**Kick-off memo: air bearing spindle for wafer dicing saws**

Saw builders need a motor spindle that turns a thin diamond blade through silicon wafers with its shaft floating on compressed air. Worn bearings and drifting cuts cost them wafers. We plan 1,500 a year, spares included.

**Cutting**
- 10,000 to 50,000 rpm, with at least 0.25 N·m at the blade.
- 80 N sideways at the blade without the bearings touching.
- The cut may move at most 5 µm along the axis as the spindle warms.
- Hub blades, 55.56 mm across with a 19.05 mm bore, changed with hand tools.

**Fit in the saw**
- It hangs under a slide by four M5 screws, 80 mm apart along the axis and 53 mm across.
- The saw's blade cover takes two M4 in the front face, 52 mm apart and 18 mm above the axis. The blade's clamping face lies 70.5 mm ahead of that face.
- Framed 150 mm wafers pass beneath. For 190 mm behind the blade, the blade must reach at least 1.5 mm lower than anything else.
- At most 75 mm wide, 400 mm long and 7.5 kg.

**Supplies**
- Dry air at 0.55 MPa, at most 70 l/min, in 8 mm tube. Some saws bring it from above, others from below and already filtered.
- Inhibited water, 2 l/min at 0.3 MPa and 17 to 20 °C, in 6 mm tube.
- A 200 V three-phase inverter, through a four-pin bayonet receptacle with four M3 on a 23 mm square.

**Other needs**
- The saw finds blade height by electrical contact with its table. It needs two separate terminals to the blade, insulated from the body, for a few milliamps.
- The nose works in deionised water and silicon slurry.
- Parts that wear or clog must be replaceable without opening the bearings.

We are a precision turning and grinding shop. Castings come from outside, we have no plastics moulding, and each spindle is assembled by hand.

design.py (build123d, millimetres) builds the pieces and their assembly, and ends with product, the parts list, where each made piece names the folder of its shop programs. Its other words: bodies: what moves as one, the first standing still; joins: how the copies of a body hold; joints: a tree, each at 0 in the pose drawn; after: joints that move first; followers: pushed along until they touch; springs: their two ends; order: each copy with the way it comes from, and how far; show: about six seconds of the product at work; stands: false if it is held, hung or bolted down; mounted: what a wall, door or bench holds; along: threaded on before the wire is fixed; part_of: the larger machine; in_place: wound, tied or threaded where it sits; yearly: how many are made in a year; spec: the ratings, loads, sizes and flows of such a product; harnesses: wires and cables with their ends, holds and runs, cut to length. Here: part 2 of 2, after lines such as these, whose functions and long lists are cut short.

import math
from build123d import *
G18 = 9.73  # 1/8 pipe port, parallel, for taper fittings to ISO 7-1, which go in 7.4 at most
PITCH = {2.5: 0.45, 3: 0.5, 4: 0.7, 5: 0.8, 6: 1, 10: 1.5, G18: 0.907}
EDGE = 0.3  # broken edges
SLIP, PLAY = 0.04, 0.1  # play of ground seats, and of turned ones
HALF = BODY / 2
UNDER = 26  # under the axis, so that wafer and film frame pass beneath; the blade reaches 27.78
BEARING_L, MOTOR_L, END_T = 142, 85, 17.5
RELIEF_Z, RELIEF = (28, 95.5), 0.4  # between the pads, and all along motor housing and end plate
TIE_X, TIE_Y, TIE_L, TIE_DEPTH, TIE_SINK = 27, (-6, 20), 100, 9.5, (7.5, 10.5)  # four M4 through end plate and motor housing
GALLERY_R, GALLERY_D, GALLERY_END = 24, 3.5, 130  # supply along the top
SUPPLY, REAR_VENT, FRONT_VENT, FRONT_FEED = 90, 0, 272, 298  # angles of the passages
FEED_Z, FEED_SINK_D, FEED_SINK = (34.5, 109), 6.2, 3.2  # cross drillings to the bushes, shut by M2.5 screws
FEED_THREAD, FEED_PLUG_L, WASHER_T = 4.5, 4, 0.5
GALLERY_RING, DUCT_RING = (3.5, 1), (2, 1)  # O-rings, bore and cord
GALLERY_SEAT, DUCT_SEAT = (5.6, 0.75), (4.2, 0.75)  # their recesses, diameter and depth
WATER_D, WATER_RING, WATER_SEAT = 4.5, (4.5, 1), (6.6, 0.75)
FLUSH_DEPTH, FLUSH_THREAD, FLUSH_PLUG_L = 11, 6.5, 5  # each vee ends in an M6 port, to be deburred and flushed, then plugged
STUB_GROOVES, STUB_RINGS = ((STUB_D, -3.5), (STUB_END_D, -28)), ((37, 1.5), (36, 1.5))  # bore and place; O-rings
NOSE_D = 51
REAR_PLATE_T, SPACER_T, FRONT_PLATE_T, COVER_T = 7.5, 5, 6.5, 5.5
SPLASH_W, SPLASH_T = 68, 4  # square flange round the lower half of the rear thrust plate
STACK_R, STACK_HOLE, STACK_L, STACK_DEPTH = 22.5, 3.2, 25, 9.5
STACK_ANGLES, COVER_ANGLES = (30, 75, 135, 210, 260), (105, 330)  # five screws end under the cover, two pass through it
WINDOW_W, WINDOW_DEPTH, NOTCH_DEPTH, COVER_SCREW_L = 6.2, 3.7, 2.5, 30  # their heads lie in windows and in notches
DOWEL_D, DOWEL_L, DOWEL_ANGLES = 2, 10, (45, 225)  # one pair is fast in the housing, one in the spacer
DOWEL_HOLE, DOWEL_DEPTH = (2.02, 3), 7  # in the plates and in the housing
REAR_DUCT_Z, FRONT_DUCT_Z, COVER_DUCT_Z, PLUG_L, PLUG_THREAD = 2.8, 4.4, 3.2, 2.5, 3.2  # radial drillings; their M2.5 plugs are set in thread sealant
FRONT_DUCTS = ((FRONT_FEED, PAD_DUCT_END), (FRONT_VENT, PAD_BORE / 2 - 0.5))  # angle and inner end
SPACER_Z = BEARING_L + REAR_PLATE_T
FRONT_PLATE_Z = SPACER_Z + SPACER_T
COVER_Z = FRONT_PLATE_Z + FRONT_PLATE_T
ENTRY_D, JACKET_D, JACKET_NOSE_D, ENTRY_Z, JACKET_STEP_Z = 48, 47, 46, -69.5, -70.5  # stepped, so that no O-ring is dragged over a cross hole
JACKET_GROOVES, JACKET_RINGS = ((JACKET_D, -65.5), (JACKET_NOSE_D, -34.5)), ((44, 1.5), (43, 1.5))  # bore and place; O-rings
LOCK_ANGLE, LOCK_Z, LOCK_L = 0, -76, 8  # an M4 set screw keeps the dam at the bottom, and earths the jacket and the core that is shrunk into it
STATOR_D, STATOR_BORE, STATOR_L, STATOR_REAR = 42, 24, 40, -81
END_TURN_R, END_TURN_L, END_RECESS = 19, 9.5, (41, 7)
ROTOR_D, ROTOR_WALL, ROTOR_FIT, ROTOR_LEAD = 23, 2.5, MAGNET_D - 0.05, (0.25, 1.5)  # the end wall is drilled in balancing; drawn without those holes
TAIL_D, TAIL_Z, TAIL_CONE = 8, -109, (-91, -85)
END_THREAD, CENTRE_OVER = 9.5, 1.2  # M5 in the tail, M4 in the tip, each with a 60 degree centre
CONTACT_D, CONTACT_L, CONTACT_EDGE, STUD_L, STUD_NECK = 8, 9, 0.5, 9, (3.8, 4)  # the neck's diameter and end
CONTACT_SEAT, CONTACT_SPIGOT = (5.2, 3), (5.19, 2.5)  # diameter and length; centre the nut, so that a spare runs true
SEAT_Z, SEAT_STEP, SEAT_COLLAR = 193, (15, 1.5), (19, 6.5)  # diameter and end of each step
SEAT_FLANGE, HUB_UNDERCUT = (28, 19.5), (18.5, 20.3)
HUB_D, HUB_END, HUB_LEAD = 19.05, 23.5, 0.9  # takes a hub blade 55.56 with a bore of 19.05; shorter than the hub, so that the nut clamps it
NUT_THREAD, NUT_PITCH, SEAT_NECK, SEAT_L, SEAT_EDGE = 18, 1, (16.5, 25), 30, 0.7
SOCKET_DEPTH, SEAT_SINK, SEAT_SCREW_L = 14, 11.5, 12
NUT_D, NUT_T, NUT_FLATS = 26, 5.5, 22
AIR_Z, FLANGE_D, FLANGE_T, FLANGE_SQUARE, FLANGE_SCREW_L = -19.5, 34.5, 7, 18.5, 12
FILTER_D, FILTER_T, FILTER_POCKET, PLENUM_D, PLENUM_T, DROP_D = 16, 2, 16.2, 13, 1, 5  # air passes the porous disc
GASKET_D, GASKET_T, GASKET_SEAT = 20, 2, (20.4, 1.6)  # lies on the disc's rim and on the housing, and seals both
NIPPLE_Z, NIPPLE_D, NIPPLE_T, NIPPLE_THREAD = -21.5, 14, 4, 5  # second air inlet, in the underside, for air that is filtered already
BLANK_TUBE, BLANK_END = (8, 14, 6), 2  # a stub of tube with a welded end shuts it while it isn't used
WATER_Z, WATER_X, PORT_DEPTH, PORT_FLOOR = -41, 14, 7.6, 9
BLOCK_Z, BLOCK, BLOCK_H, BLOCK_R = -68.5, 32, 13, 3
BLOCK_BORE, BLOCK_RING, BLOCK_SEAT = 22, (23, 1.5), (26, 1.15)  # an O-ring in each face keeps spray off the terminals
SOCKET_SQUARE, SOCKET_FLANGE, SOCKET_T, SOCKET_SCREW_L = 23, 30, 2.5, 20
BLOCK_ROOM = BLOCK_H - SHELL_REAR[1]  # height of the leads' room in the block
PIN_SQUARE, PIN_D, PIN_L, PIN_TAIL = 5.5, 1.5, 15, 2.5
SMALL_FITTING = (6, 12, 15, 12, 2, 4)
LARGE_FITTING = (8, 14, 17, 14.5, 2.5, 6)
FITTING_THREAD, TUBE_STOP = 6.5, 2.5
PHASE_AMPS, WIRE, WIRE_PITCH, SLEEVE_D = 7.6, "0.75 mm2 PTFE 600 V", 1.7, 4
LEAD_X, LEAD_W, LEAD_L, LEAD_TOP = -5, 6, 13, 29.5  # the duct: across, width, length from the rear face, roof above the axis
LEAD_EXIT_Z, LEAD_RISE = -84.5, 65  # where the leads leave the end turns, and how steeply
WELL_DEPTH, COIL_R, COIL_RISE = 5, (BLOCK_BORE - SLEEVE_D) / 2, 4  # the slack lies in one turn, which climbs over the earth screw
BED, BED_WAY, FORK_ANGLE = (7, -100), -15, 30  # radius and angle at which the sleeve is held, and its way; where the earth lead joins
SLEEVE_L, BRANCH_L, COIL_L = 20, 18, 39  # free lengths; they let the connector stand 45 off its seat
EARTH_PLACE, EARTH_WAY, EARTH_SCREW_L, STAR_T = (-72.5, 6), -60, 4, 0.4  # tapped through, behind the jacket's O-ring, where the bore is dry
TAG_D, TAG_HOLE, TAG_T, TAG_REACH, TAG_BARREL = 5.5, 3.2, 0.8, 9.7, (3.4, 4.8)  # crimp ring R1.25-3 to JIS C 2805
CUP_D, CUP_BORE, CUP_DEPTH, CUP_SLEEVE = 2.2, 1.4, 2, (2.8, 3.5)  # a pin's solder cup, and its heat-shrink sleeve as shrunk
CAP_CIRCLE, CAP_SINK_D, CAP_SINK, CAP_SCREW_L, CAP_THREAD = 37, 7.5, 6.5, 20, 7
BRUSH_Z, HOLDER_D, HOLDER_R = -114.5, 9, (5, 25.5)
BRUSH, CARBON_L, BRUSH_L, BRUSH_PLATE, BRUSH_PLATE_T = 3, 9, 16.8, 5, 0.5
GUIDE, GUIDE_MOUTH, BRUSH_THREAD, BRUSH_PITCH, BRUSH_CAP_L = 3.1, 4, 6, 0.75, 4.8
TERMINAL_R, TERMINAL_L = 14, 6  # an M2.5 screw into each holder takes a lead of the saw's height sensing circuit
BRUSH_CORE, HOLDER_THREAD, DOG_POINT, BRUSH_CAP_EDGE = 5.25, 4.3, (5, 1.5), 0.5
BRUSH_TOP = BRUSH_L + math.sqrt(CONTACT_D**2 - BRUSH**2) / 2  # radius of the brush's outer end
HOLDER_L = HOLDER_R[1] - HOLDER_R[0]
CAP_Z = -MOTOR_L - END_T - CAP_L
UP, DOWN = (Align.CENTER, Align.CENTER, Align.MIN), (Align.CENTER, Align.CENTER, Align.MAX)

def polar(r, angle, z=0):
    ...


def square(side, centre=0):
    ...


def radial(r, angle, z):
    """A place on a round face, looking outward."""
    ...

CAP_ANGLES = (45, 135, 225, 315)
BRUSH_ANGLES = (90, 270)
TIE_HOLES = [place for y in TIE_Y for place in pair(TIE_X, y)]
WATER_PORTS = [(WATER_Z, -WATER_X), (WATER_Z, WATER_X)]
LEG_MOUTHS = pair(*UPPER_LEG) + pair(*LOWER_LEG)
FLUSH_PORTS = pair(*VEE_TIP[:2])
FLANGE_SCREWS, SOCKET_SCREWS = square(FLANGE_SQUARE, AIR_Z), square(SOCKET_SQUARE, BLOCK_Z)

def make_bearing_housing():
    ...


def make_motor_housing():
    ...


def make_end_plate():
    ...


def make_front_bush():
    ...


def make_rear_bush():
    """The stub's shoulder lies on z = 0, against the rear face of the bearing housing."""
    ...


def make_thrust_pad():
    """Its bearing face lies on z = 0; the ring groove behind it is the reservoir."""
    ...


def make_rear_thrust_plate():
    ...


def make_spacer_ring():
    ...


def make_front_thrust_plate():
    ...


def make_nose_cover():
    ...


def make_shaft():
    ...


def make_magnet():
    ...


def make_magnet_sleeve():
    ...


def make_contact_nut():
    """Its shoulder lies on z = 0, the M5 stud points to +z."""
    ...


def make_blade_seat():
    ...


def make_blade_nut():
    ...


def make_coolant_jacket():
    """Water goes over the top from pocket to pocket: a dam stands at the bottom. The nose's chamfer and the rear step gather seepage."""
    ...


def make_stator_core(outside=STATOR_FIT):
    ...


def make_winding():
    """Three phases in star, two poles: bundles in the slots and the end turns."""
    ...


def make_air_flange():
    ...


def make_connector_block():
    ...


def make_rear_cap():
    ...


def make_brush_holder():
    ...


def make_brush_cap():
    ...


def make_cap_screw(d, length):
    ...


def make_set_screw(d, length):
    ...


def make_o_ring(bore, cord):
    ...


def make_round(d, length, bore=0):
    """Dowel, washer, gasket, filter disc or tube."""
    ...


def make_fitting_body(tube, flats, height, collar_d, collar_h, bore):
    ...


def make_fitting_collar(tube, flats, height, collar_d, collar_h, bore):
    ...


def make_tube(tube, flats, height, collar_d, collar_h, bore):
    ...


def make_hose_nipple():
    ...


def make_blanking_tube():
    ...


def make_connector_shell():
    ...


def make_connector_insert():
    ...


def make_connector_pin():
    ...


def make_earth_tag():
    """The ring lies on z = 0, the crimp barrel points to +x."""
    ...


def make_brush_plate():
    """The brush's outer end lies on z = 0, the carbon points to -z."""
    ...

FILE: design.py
def make_brush_spring():
    room = BRUSH_L - CARBON_L - BRUSH_PLATE_T
    return make_round(BRUSH - 0.4, room, BRUSH - 0.8)


def make_carbon():
    with BuildPart() as carbon:
        with Locations((0, 0, -BRUSH_L)):
            Box(BRUSH, BRUSH, CARBON_L, align=UP)
        chamfer(carbon.edges().filter_by(Axis.Z), EDGE)
        with Locations((0, 0, -BRUSH_TOP)):
            Cylinder(CONTACT_D / 2, 2 * BRUSH, rotation=(0, 90, 0), mode=Mode.SUBTRACT)
    return carbon.part


def on_axis(z=0):
    return Plane((z, 0, AXIS), x_dir=(0, 1, 0), z_dir=(1, 0, 0)).location


def on_top(z, x=0, height=0):
    return Location((z, x, HEIGHT + height))


def at(r, angle, z):
    return on_axis() * Location(polar(r, angle, z))


def outward(r, angle, z):
    return on_axis() * radial(r, angle, z)


FLIP = Rot(180, 0, 0)
AXIS = UNDER - RELIEF + NIPPLE_T + BLANK_TUBE[1]  # height of the axis above the lowest point
HEIGHT = AXIS + HALF
END_Z = -MOTOR_L - END_T
OUTLET_Z = END_Z + END_T / 2
PIN_FOOT = BLOCK_ROOM - PIN_TAIL
PINS = square(PIN_SQUARE, BLOCK_Z)
TAG_SEAT = on_top(*EARTH_PLACE, STAR_T - WELL_DEPTH) * Rot(0, 0, EARTH_WAY)
DUCT_JOINTS = [(SUPPLY, BEARING_L - DUCT_SEAT[1] / 2), (FRONT_FEED, BEARING_L - DUCT_SEAT[1] / 2),
               (FRONT_FEED, SPACER_Z + DUCT_SEAT[1] / 2), (FRONT_FEED, FRONT_PLATE_Z - DUCT_SEAT[1] / 2)]
DOWEL_Z = BEARING_L - DOWEL_DEPTH, SPACER_Z + (SPACER_T - DOWEL_L) / 2
PLUG_PLACES = [(SUPPLY, BEARING_L + REAR_DUCT_Z), *[(a, FRONT_PLATE_Z + FRONT_DUCT_Z) for a, _ in FRONT_DUCTS], (SUPPLY, COVER_Z + COVER_DUCT_Z)]

if __name__ == "__main__":
    pad = make_thrust_pad()
    large_body, large_collar, large_tube = (make(*LARGE_FITTING) for make in (make_fitting_body, make_fitting_collar, make_tube))
    small_body, small_collar, small_tube = (make(*SMALL_FITTING) for make in (make_fitting_body, make_fitting_collar, make_tube))
    large_ports = [on_top(AIR_Z, 0, FLANGE_T), on_top(OUTLET_Z)]
    assembly = Compound(children=[
        on_axis() * make_bearing_housing(),  # Bearing housing-1
        on_axis() * make_motor_housing(),  # Motor housing-1
        on_axis(END_Z) * make_end_plate(),  # End plate-1
        on_axis() * make_rear_bush(),  # Rear bush-1
        on_axis() * make_front_bush(),  # Front bush-1
        on_axis(BEARING_L) * make_rear_thrust_plate(),  # Rear thrust plate-1
        on_axis(SPACER_Z) * make_spacer_ring(),  # Spacer ring-1
        on_axis(FRONT_PLATE_Z) * make_front_thrust_plate(),  # Front thrust plate-1
        on_axis(SPACER_Z) * FLIP * pad,  # Thrust pad-1
        on_axis(FRONT_PLATE_Z) * pad,  # Thrust pad-2
        *[at(STACK_R, a, z) * make_round(DOWEL_D, DOWEL_L) for z in DOWEL_Z for a in DOWEL_ANGLES],  # Nose dowel
        on_axis(COVER_Z) * make_nose_cover(),  # Nose cover-1
        on_axis() * make_shaft(),  # Shaft-1
        on_axis(STATOR_REAR) * make_magnet(),  # Magnet-1
        on_axis(STATOR_REAR - ROTOR_WALL) * make_magnet_sleeve(),  # Magnet sleeve-1
        on_axis(TAIL_Z) * make_contact_nut(),  # Contact nut-1
        on_axis(SEAT_Z) * make_blade_seat(),  # Blade seat-1
        on_axis(SEAT_Z + HUB_END) * make_blade_nut(),  # Blade nut-1
        on_axis(SEAT_Z + SEAT_L - SEAT_SINK) * make_cap_screw(4, SEAT_SCREW_L),  # Seat screw-1
        on_axis() * make_coolant_jacket(),  # Coolant jacket-1
        on_axis(STATOR_REAR) * make_stator_core(),  # Stator core-1
        on_axis(STATOR_REAR) * make_winding(),  # Winding-1
        outward((ENTRY_D - PLAY) / 2 + LOCK_L, LOCK_ANGLE, LOCK_Z) * make_set_screw(4, LOCK_L),  # Jacket screw-1
        on_axis(CAP_Z) * make_rear_cap(),  # Rear cap-1
        *[outward(HOLDER_R[0], a, BRUSH_Z) * make_brush_holder() for a in BRUSH_ANGLES],  # Brush holder
        *[outward(BRUSH_TOP, a, BRUSH_Z) * make_brush_cap() for a in BRUSH_ANGLES],  # Brush cap
        *[outward(BRUSH_TOP, a, BRUSH_Z) * make_brush_plate() for a in BRUSH_ANGLES],  # Brush plate
        *[outward(BRUSH_TOP - BRUSH_L + CARBON_L, a, BRUSH_Z) * make_brush_spring() for a in BRUSH_ANGLES],  # Brush spring
        *[outward(BRUSH_TOP, a, BRUSH_Z) * make_carbon() for a in BRUSH_ANGLES],  # Carbon
        *[at(TERMINAL_R, a, CAP_Z) * FLIP * make_cap_screw(2.5, TERMINAL_L) for a in BRUSH_ANGLES],  # Terminal screw
        on_top(AIR_Z) * make_air_flange(),  # Air flange-1
        on_top(AIR_Z, 0, -GASKET_SEAT[1] - FILTER_T) * make_round(FILTER_D, FILTER_T),  # Filter disc-1
        on_top(AIR_Z, 0, -(GASKET_SEAT[1] + GASKET_T) / 2) * make_round(GASKET_D, GASKET_T, PLENUM_D),  # Filter gasket-1
        *[port * large_body for port in large_ports],  # Air fitting
        large_ports[0] * large_collar,  # Red collar-1
        large_ports[1] * large_collar,  # Pale collar-1
        *[port * Pos(0, 0, TUBE_STOP) * large_tube for port in large_ports],  # Air tube
        *[on_top(*port) * small_body for port in WATER_PORTS],  # Water fitting
        *[on_top(*port) * small_collar for port in WATER_PORTS],  # Blue collar
        *[on_top(*port, TUBE_STOP) * small_tube for port in WATER_PORTS],  # Water tube
        on_top(BLOCK_Z) * make_connector_block(),  # Connector block-1
        on_top(BLOCK_Z, 0, BLOCK_H) * make_connector_shell(),  # Connector shell-1
        on_top(BLOCK_Z, 0, BLOCK_ROOM) * make_connector_insert(),  # Connector insert-1
        *[on_top(*pin, PIN_FOOT) * make_connector_pin() for pin in PINS],  # Connector pin
        *[on_top(*pin, PIN_FOOT + PIN_TAIL) * FLIP * make_round(*CUP_SLEEVE, CUP_D) for pin in PINS],  # Cup sleeve
        on_top(*EARTH_PLACE, -WELL_DEPTH) * make_round(6, STAR_T, 3.2),  # Toothed washer-1
        TAG_SEAT * make_earth_tag(),  # Earth tag-1
        TAG_SEAT * Pos(0, 0, TAG_T) * make_cap_screw(3, EARTH_SCREW_L),  # Earth screw-1
        *[on_top(*place, BLOCK_H + SOCKET_T) * make_cap_screw(3, SOCKET_SCREW_L) for place in SOCKET_SCREWS],  # Connector screw
        *[on_top(*place, FLANGE_T) * make_cap_screw(3, FLANGE_SCREW_L) for place in FLANGE_SCREWS],  # Flange screw
        *[at(STACK_R, a, COVER_Z) * make_cap_screw(3, STACK_L) for a in STACK_ANGLES],  # Nose screw
        *[on_axis(END_Z + TIE_SINK[1]) * Pos(*place) * FLIP * make_cap_screw(4, TIE_L) for place in TIE_HOLES],  # Tie screw
        *[at(CAP_CIRCLE / 2, a, CAP_Z + CAP_SINK) * FLIP * make_round(7, WASHER_T, 3.2) for a in CAP_ANGLES],  # Cap washer
        *[at(CAP_CIRCLE / 2, a, CAP_Z + CAP_SINK - WASHER_T) * FLIP * make_cap_screw(3, CAP_SCREW_L) for a in CAP_ANGLES],  # Cap screw
        *[at(STACK_R, a, COVER_Z + COVER_T - NOTCH_DEPTH) * make_cap_screw(3, COVER_SCREW_L) for a in COVER_ANGLES],  # Cover screw
        *[on_top(z, 0, -FEED_SINK) * make_round(6, WASHER_T, 2.7) for z in FEED_Z],  # Sealing washer
        *[on_top(z, 0, WASHER_T - FEED_SINK) * make_cap_screw(2.5, FEED_PLUG_L) for z in FEED_Z],  # Feed plug
        *[outward(NOSE_D / 2, *place) * make_set_screw(2.5, PLUG_L) for place in PLUG_PLACES],  # Nose plug
        *[on_axis(BEARING_L) * Pos(*place) * make_set_screw(6, FLUSH_PLUG_L) for place in FLUSH_PORTS],  # Water plug
        outward(UNDER - RELIEF, 270, NIPPLE_Z) * make_hose_nipple(),  # Inlet nipple-1
        outward(UNDER - RELIEF + NIPPLE_T, 270, NIPPLE_Z) * make_blanking_tube(),  # Blanking tube-1
        at(GALLERY_R, SUPPLY, -GALLERY_SEAT[1] / 2) * make_o_ring(*GALLERY_RING),  # Gallery O-ring-1
        *[on_axis(-WATER_SEAT[1] / 2) * Pos(*place) * make_o_ring(*WATER_RING) for place in LEG_MOUTHS],  # Water O-ring
        *[at(STACK_R, a, z) * make_o_ring(*DUCT_RING) for a, z in DUCT_JOINTS],  # Nose O-ring
        on_axis(STUB_GROOVES[0][1]) * make_o_ring(*STUB_RINGS[0]),  # Front stub O-ring-1
        on_axis(STUB_GROOVES[1][1]) * make_o_ring(*STUB_RINGS[1]),  # Rear stub O-ring-1
        on_axis(JACKET_GROOVES[0][1]) * make_o_ring(*JACKET_RINGS[0]),  # Rear jacket O-ring-1
        on_axis(JACKET_GROOVES[1][1]) * make_o_ring(*JACKET_RINGS[1]),  # Front jacket O-ring-1
        *[on_top(BLOCK_Z, 0, h) * make_o_ring(*BLOCK_RING) for h in (BLOCK_SEAT[1] / 2, BLOCK_H - BLOCK_SEAT[1] / 2)],  # Connector O-ring
    ])


def made(folder, material, finish, **more):
    return {"folder": folder, "material": material, "finish": finish, **more}


def bought(name, material, finish, **more):
    return {"bought": name, "material": material, "finish": finish, **more}


def o_ring(bore, cord):
    return bought(f"ORING {bore}x{cord}", **SEAL)


def thread(male, d, pitch, start, end):
    return {"male": male, "d": d, "pitch": pitch, "from": [0, 0, start], "to": [0, 0, end]}


def taper_thread(length):
    return {**thread(True, G18, PITCH[G18], 0, -length), "taper": "1:16"}


def copies(name, count):
    return [f"{name}-{k + 1}" for k in range(count)]


def put(names, way, travel):
    return {"put": names if isinstance(names, list) else [names], "from": list(way), "travel": travel}


def group(name, first, *steps):
    return {"group": name, "steps": [{"put": first if isinstance(first, list) else [first]}, *steps]}


def way(angle):
    return 0, *polar(1, angle)[:2]


def in_well(r, angle, rise=0):
    """A place of the leads round the connector's axis; without a rise they lie on the well's floor."""
    x, y, _ = polar(r, angle)
    return [BLOCK_Z + x, y, HEIGHT - WELL_DEPTH + SLEEVE_D / 2 + rise]


FRONT, REAR, ABOVE, BELOW = (1, 0, 0), (-1, 0, 0), (0, 0, 1), (0, 0, -1)
STAINLESS, ALUMINIUM, BRONZE, TITANIUM = "stainless steel 303", "aluminium 6061-T6", "bronze CuSn12", "titanium grade 5"
CAST_STAINLESS = "stainless steel 304"  # as its casting grade, CF8
ANODISED = "#6e6862 anodised aluminium"
AIR_FITTING, WATER_FITTING = "push-in fitting R1/8, 8 mm tube, straight, 10 bar", "push-in fitting R1/8, 6 mm tube, straight, 10 bar"
CONNECTOR = "flange receptacle, bayonet, 4 pins, 250 V 10 A, with solder cups and a conductive plated shell"
CARBON_BRUSH = "slip ring brush 3 x 3 x 9, bedded to 8, with spring 18 long and end plate, 0.6 N"
MAGNET = "ring magnet 21 h5 x 16 x 40, samarium cobalt, ground and chamfered, magnetised across once it is sleeved"
SCREW = {"material": "stainless steel 304", "finish": "stainless steel"}
SEAL = {"material": "rubber FKM", "finish": "black rubber"}
HOUSING_DOWELS, SPACER_DOWELS = copies("Nose dowel", 4)[:2], copies("Nose dowel", 4)[2:]
CARBON_TOP = BRUSH_TOP - BRUSH_L + CARBON_L
LEAD_EXIT, LEAD_WAY = [LEAD_EXIT_Z, LEAD_X, AXIS + math.sqrt(END_TURN_R**2 - LEAD_X**2)], list(Vector(FRONT).rotate(Axis.Y, -LEAD_RISE))
TAG_MOUTH = list((TAG_SEAT * Pos(TAG_REACH, 0, TAG_BARREL[0] / 2)).position)

product = {
    "name": "Air bearing spindle for a wafer dicing saw",
    "yearly": 1500,
    "part_of": "wafer dicing saw",
    "stands": False,
    "mounted": ["Bearing housing-1"],
    "pieces": {
        "Bearing housing": made("bearing_housing", CAST_STAINLESS, "stainless steel"),
        "Motor housing": made("motor_housing", CAST_STAINLESS, "#6e6862 stainless steel"),
        "End plate": made("end_plate", ALUMINIUM, ANODISED),
        "Rear bush": made("rear_bush", BRONZE, "bronze"),
        "Front bush": made("front_bush", BRONZE, "bronze"),
        "Rear thrust plate": made("rear_thrust_plate", STAINLESS, "stainless steel"),
        "Spacer ring": made("spacer_ring", STAINLESS, "stainless steel"),
        "Front thrust plate": made("front_thrust_plate", STAINLESS, "stainless steel"),
        "Thrust pad": made("thrust_pad", BRONZE, "bronze"),
        "Nose cover": made("nose_cover", STAINLESS, "stainless steel"),
        "Shaft": made("shaft", "stainless steel 440C", "polished stainless steel", threads=[thread(False, 5, PITCH[5], TAIL_Z + CONTACT_SEAT[1], TAIL_Z + END_THREAD)]),
        "Magnet sleeve": made("magnet_sleeve", TITANIUM, "titanium"),
        "Contact nut": made("contact_nut", "copper", "copper", threads=[thread(True, 5, PITCH[5], STUD_NECK[1], STUD_L)]),
        "Blade seat": made("blade_seat", TITANIUM, "titanium", threads=[thread(True, NUT_THREAD, NUT_PITCH, SEAT_NECK[1], SEAT_L)]),
        "Blade nut": made("blade_nut", "aluminium 7075-T6", ANODISED, threads=[thread(False, NUT_THREAD, NUT_PITCH, 0, NUT_T)]),
        "Coolant jacket": made("coolant_jacket", STAINLESS, "stainless steel"),
        "Stator core": made("stator_core", "electrical steel NO20", "steel"),
        "Winding": made("winding", "copper winding", "copper"),
        "Rear cap": made("rear_cap", "acetal (POM)", "black plastic"),
        "Brush holder": made("brush_holder", "brass C360", "nickel", threads=[thread(False, BRUSH_THREAD, BRUSH_PITCH, HOLDER_L - HOLDER_THREAD, HOLDER_L)]),
        "Brush cap": made("brush_cap", "brass C360", "brass", threads=[thread(True, BRUSH_THREAD, BRUSH_PITCH, DOG_POINT[1], BRUSH_CAP_L)]),
        "Air flange": made("air_flange", ALUMINIUM, ANODISED),
        "Connector block": made("connector_block", ALUMINIUM, ANODISED),
        "Magnet": bought(MAGNET, "magnet SmCo", "steel", grams=49),
        "Filter disc": bought("porous filter disc 16 x 2, sintered bronze, 10 micron", "sintered bronze", "bronze", grams=2),
        "Filter gasket": bought("flat sealing ring 13 x 20 x 2, FKM", **SEAL, grams=0.7),
        "Air fitting": bought(AIR_FITTING, "brass", "nickel", grams=15, threads=[taper_thread(FITTING_THREAD)]),
        "Red collar": bought(AIR_FITTING, "pom", "#e8281e plastic", grams=0.6),
        "Pale collar": bought(AIR_FITTING, "pom", "#d8d8d2 plastic", grams=0.6),
        "Water fitting": bought(WATER_FITTING, "brass", "nickel", grams=12, threads=[taper_thread(FITTING_THREAD)]),
        "Blue collar": bought(WATER_FITTING, "pom", "#3c9bd7 plastic", grams=0.4),
        "Air tube": bought("polyurethane tube 8 x 6", "TPU", "clear", grams=0.7),
        "Water tube": bought("polyurethane tube 6 x 4", "TPU", "clear", grams=0.5),
        "Connector shell": bought(CONNECTOR, "aluminium", "#57524f nickel", grams=9),
        "Connector insert": bought(CONNECTOR, "PBT-GF30 V0", "black plastic", grams=2),
        "Connector pin": bought(CONNECTOR, "brass", "silver", grams=0.2),
        "Cup sleeve": bought("heat-shrink sleeve 3.2/1.6, adhesive lined, 600 V, 125 C", "polyolefin", "black plastic", grams=0.01, flexible=True),
        "Earth tag": bought("bare crimp ring terminal R1.25-3, M3, 0.25-1.65 mm2, 19 A", "copper, tinned", "tinned", grams=0.4),
        "Toothed washer": bought("toothed lock washer DIN6798 A3.2, stainless", **SCREW, grams=0.05),
        "Cap washer": bought("ISO7089 M3", **SCREW),
        "Brush plate": bought(CARBON_BRUSH, "brass", "brass", grams=0.1),
        "Brush spring": bought(CARBON_BRUSH, "spring steel", "steel", grams=0.05, flexible=True),
        "Carbon": bought(CARBON_BRUSH, "carbon graphite", "black", grams=0.15),
        "Inlet nipple": bought("barbed hose nipple R1/8 for tube 8 x 6, round collar, hexagon socket, 8 bar", "aluminium", "#1e1e20 anodised aluminium",
                               grams=3, threads=[taper_thread(NIPPLE_THREAD)]),
        "Blanking tube": bought("polyurethane tube 8 x 6, one end welded shut", "TPU", "clear", grams=0.4),
        "Water plug": bought(f"ISO4026 M6x{FLUSH_PLUG_L}", **SCREW),
        "Seat screw": bought(f"ISO4762 M4x{SEAT_SCREW_L}", **SCREW),
        "Earth screw": bought(f"ISO4762 M3x{EARTH_SCREW_L}", **SCREW),
        "Terminal screw": bought(f"ISO4762 M2.5x{TERMINAL_L}", **SCREW),
        "Feed plug": bought(f"ISO4762 M2.5x{FEED_PLUG_L}", **SCREW),
        "Connector screw": bought(f"ISO4762 M3x{SOCKET_SCREW_L}", **SCREW),
        "Flange screw": bought(f"ISO4762 M3x{FLANGE_SCREW_L}", **SCREW),
        "Nose screw": bought(f"ISO4762 M3x{STACK_L}", **SCREW),
        "Tie screw": bought(f"ISO4762 M4x{TIE_L}", **SCREW),
        "Cap screw": bought(f"ISO4762 M3x{CAP_SCREW_L}", **SCREW),
        "Cover screw": bought(f"ISO4762 M3x{COVER_SCREW_L}", **SCREW),
        "Nose plug": bought(f"ISO4026 M2.5x{PLUG_L}", **SCREW),
        "Jacket screw": bought(f"ISO4026 M4x{LOCK_L}", **SCREW),
        "Nose dowel": bought(f"ISO2338 {DOWEL_D}x{DOWEL_L}", **SCREW),
        "Sealing washer": {"bought": "NYLON M2.5", "finish": "black plastic"},
        "Gallery O-ring": o_ring(*GALLERY_RING),
        "Water O-ring": o_ring(*WATER_RING),
        "Nose O-ring": o_ring(*DUCT_RING),
        "Front stub O-ring": o_ring(*STUB_RINGS[0]),
        "Rear stub O-ring": o_ring(*STUB_RINGS[1]),
        "Rear jacket O-ring": o_ring(*JACKET_RINGS[0]),
        "Front jacket O-ring": o_ring(*JACKET_RINGS[1]),
        "Connector O-ring": o_ring(*BLOCK_RING),
    },
    "bodies": {
        "frame": ["Bearing housing-1"],
        "shaft": ["Shaft-1", "Magnet-1", "Magnet sleeve-1", "Contact nut-1", "Blade seat-1", "Blade nut-1", "Seat screw-1"],
        "upper brush": ["Carbon-1"],
        "lower brush": ["Carbon-2"],
    },
    "joins": [
        # The bushes are chilled and shrunk in dry, up to their shoulders, with their slots under the cross drillings; their bores are
        # sized last, honed in line in the housing, square to its front face, while oil flushes the feed holes from behind.
        ["Rear bush-1", "Bearing housing-1", "press"], ["Front bush-1", "Bearing housing-1", "press"],
        # Pad and plate are bonded face down on a lapped flat, so that they set flush; the spacer then traps the pad's rim.
        ["Thrust pad-1", "Rear thrust plate-1", "glue"], ["Thrust pad-2", "Front thrust plate-1", "glue"],
        # The magnet is bonded on the shaft and cured; the sleeve is then pressed cold over it, and keeps magnet and bond in compression at top speed.
        ["Magnet sleeve-1", "Magnet-1", "press"], ["Magnet-1", "Shaft-1", "glue"],
        ["Stator core-1", "Coolant jacket-1", "press"], ["Winding-1", "Stator core-1", "glue"],
        *[[sleeve, pin, "glue"] for sleeve, pin in zip(copies("Cup sleeve", 4), copies("Connector pin", 4))],
        *[[name, "Bearing housing-1", "press"] for name in HOUSING_DOWELS], *[[name, "Spacer ring-1", "press"] for name in SPACER_DOWELS],
        *[[name, "Rear cap-1", "press"] for name in copies("Brush holder", 2)],
        # A toothed ring in each fitting grips the tube
        *[[f"{kind} tube-{k}", f"{kind} fitting-{k}", "press"] for kind in ("Air", "Water") for k in (1, 2)],
        ["Blanking tube-1", "Inlet nipple-1", "press"],
    ],
    "joints": [
        # The shaft floats only while air is on. It runs anticlockwise, seen from the blade, so that the cut tightens nut and seat screw.
        {"name": "spin", "type": "hinge", "on": "frame", "moves": "shaft", "at": [BEARING_L / 2, 0, AXIS], "axis": [1, 0, 0]},
        # The range is a new carbon's lift; in service its spring feeds it 4.5 inward as it wears
        {"name": "upper brush", "type": "slide", "on": "frame", "moves": "upper brush", "at": [BRUSH_Z, 0, AXIS + CARBON_TOP], "axis": [0, 0, 1], "range": [0, 3]},
        {"name": "lower brush", "type": "slide", "on": "frame", "moves": "lower brush", "at": [BRUSH_Z, 0, AXIS - CARBON_TOP], "axis": [0, 0, -1], "range": [0, 3]},
    ],
    "followers": [{"joint": joint, "between": [carbon, "Contact nut-1"], "toward": -1} for joint, carbon in (("upper brush", "Carbon-1"), ("lower brush", "Carbon-2"))],
    "springs": [{"copy": spring, "from": ["frame", [BRUSH_Z, 0, AXIS + side * (BRUSH_TOP - BRUSH_PLATE_T)]], "to": [body, [BRUSH_Z, 0, AXIS + side * CARBON_TOP]]}
                for spring, body, side in (("Brush spring-1", "upper brush", 1), ("Brush spring-2", "lower brush", -1))],
    # Fuses, overload trip, air and water interlocks and the blade guard belong to the saw, as do the motor cable and the two height sensing leads.
    "harnesses": [{
        "name": "Motor", "after": "Earth screw-1",
        "ends": {
            "winding": {"on": "Winding-1", "by": "lead", "at": LEAD_EXIT, "out": LEAD_WAY, "row": [0, 1, 0], "pitch": WIRE_PITCH},
            # The earth lead doesn't pass the duct: it is taped to the phase leads once these are threaded.
            "earth": {"on": "Earth screw-1", "drawn": "Earth tag-1", "by": "ring M3", "at": TAG_MOUTH, "out": polar(1, EARTH_WAY), "row": ABOVE,
                      "fitted_in_place": True},
            # The pins count anticlockwise from the key, seen from the plug.
            "connector": {"on": "Connector insert-1", "by": "solder", "at": [BLOCK_Z, 0, HEIGHT + PIN_FOOT], "out": BELOW, "amps": 10,
                          "pins": {name: [*pin, HEIGHT + PIN_FOOT] for name, pin in zip("ABCD", PINS)}},
        },
        "holds": {
            # Neutral-cure silicone beds the sleeve at the duct's mouth. The duct stays open beside it, so that spent air keeps the terminals dry.
            "bed": {"by": "glue", "on": "Motor housing-1", "at": in_well(*BED), "along": polar(1, BED_WAY)},
            "fork": {"at": in_well(COIL_R, FORK_ANGLE, 1), "along": polar(1, FORK_ANGLE + 90)},
        },
        "runs": [
            {"via": ["winding", SLEEVE_L, "bed"], "cover": "white sleeve"},  # silicone-coated glass braid, laced into the end turns
            ["bed", BRANCH_L, "fork"],
            ["earth", BRANCH_L, in_well(COIL_R, -30), "fork"],
            ["fork", COIL_L, *[in_well(r, angle, COIL_RISE) for r, angle in ((COIL_R, 120), (COIL_R, 180), (5, 240))], "connector"],
        ],
        "wires": [
            ["U", "winding.1", "connector.A", f"{WIRE} red", PHASE_AMPS],
            ["V", "winding.2", "connector.B", f"{WIRE} white", PHASE_AMPS],
            ["W", "winding.3", "connector.C", f"{WIRE} black", PHASE_AMPS],
            ["PE", "earth.1", "connector.D", f"{WIRE} green-yellow"],
        ],
    }],
    "order": [
        {"put": ["Bearing housing-1"]},
        put("Rear bush-1", REAR, 45), put("Front bush-1", FRONT, 75), put("Front stub O-ring-1", REAR, 35), put("Rear stub O-ring-1", REAR, 10),
        # The water plugs are set in thread sealant.
        put(copies("Sealing washer", 2), ABOVE, 10), put(copies("Feed plug", 2), ABOVE, 15), put(copies("Water plug", 2), FRONT, 10),
        put(HOUSING_DOWELS, FRONT, 15), put(copies("Nose O-ring", 2), FRONT, 10),
        group("rear thrust", "Rear thrust plate-1", put("Thrust pad-1", FRONT, 10), put("Nose plug-1", ABOVE, 8)),
        put("@rear thrust", FRONT, 15),
        # The rotor is balanced at the magnet sleeve's end wall and the collar's rim, here the shaft alone. The contact nut, balanced on its own,
        # is then set in low-strength thread locker, so that it can be changed from the rear.
        group("rotor", "Shaft-1", put("Magnet-1", REAR, 75), put("Magnet sleeve-1", REAR, 75), put("Contact nut-1", REAR, 15)),
        put("@rotor", FRONT, 275),
        group("spacer", "Spacer ring-1", put(SPACER_DOWELS, FRONT, 15), put("Nose O-ring-3", REAR, 5), put("Nose O-ring-4", FRONT, 5)),
        put("@spacer", FRONT, 65),
        group("front thrust", "Front thrust plate-1", put("Thrust pad-2", REAR, 10), put("Nose plug-2", way(FRONT_FEED), 8), put("Nose plug-3", way(FRONT_VENT), 8)),
        put("@front thrust", FRONT, 55),
        # The screws of the nose and those of the rear cap take thread locker.
        put(copies("Nose screw", len(STACK_ANGLES)), FRONT, 40),
        group("cover", "Nose cover-1", put("Nose plug-4", ABOVE, 8)), put("@cover", FRONT, 50), put(copies("Cover screw", len(COVER_ANGLES)), FRONT, 40),
        group("stator", "Stator core-1", {"put": ["Winding-1"], "in_place": "wound"}),
        group("jacket", "Coolant jacket-1", put("@stator", REAR, 65), put("Rear jacket O-ring-1", FRONT, 40), put("Front jacket O-ring-1", FRONT, 10)),
        # The jacket goes in with its slot under the duct and the leads trailing; their bare ends are then pushed through the duct from the open rear.
        group("motor", "Motor housing-1", put("@jacket", REAR, 65), put("Jacket screw-1", way(LOCK_ANGLE), 15),
              put("Toothed washer-1", ABOVE, 10), put("Earth tag-1", ABOVE, 10), put("Earth screw-1", ABOVE, 15),
              put(["Gallery O-ring-1", *copies("Water O-ring", 4)], FRONT, 5)),
        # Grease holds the small O-rings. The motor slides over the magnet on two rods in the tie holes, until the rear bush's stub guides it.
        put("@motor", REAR, 125), put("End plate-1", REAR, 40), put(copies("Tie screw", 4), REAR, 115),
        put(["Air fitting-2", "Pale collar-1"], ABOVE, 15), *[put([f"Water fitting-{k}", f"Blue collar-{k}"], ABOVE, 15) for k in (1, 2)],
        # O-rings and block go over the leads. These take their sleeves and are soldered with the connector held off; one turn of it coils them into the well.
        put("Connector O-ring-1", ABOVE, 15), put("Connector block-1", ABOVE, 20), put("Connector O-ring-2", ABOVE, 10),

        group("connector", ["Connector shell-1", "Connector insert-1", *copies("Connector pin", 4)], put(copies("Cup sleeve", 4), BELOW, 10)),
        put("@connector", ABOVE, 20), put(copies("Connector screw", 4), ABOVE, 30),
        group("inlet", "Air flange-1", put(["Air fitting-1", "Red collar-1"], ABOVE, 15)),
        put("Filter disc-1", ABOVE, 10), put("Filter gasket-1", ABOVE, 10), put("@inlet", ABOVE, 15), put(copies("Flange screw", 4), ABOVE, 20),
        put(copies("Air tube", 2) + copies("Water tube", 2), ABOVE, 25), put("Inlet nipple-1", BELOW, 10), put("Blanking tube-1", BELOW, 15),
        group("cap", "Rear cap-1", put("Brush holder-1", ABOVE, 25), put("Brush holder-2", BELOW, 25), put(copies("Terminal screw", 2), REAR, 10)),
        put("@cap", REAR, 25), put(copies("Cap washer", 4), REAR, 10), put(copies("Cap screw", 4), REAR, 30),
        *[put([f"Carbon-{k}", f"Brush spring-{k}", f"Brush plate-{k}"], side, 25) for k, side in ((1, ABOVE), (2, BELOW))],
        put("Brush cap-1", ABOVE, 10), put("Brush cap-2", BELOW, 10),
        put("Blade seat-1", FRONT, 20), put("Seat screw-1", FRONT, 30), put("Blade nut-1", FRONT, 12),
    ],
    "show": [{"move": {"spin": 360}, "seconds": 2}, {"move": {"spin": 2880}, "seconds": 4, "steady": True}],
    "spec": {
        "rpm": 50000, "watts": 1500, "volts": 200, "bar": 5.5, "range_c": [17, 40],
        "size": [SEAT_Z + SEAT_L - CAP_Z + 2.5, SPLASH_W, None], "grams": 6700,  # the length takes in the heads of the terminal screws
        "wetted": ["Bearing housing-1", "Rear thrust plate-1", "Spacer ring-1", "Front thrust plate-1", "Nose cover-1", "Shaft-1", "Blade seat-1",
                   "Blade nut-1", "Seat screw-1"],
        "meets": ["deionised water"],
        "mates": [["Blade seat-1", "blade spindle", [SEAT_Z + SEAT_FLANGE[1], 0, AXIS], [1, 0, 0]], ["Bearing housing-1", "M5"]],
        "loads": [{"on": "Blade seat-1", "newtons": 100, "way": [0, 0, 1], "at": [SEAT_Z + (SEAT_FLANGE[1] + HUB_END) / 2, 0, AXIS]},
                  {"joint": "spin", "newton_metres": 0.29}, {"in": "Motor housing-1", "bar": 4}, {"in": "Bearing housing-1", "bar": 6.5}],
        "flows": [
            {"of": "water", "bar": 3, "in": [WATER_Z, -WATER_X, HEIGHT + 10], "out": [WATER_Z, WATER_X, HEIGHT + 10], "bore": 4},
            # About 60 l/min pass the filter, the feed holes and the films; the filter's pores are drawn solid
            {"of": "air", "bar": 5.5, "in": [AIR_Z, 0, HEIGHT + FLANGE_T + 10], "out": [OUTLET_Z, 0, HEIGHT + 10]},
        ],
    },
}
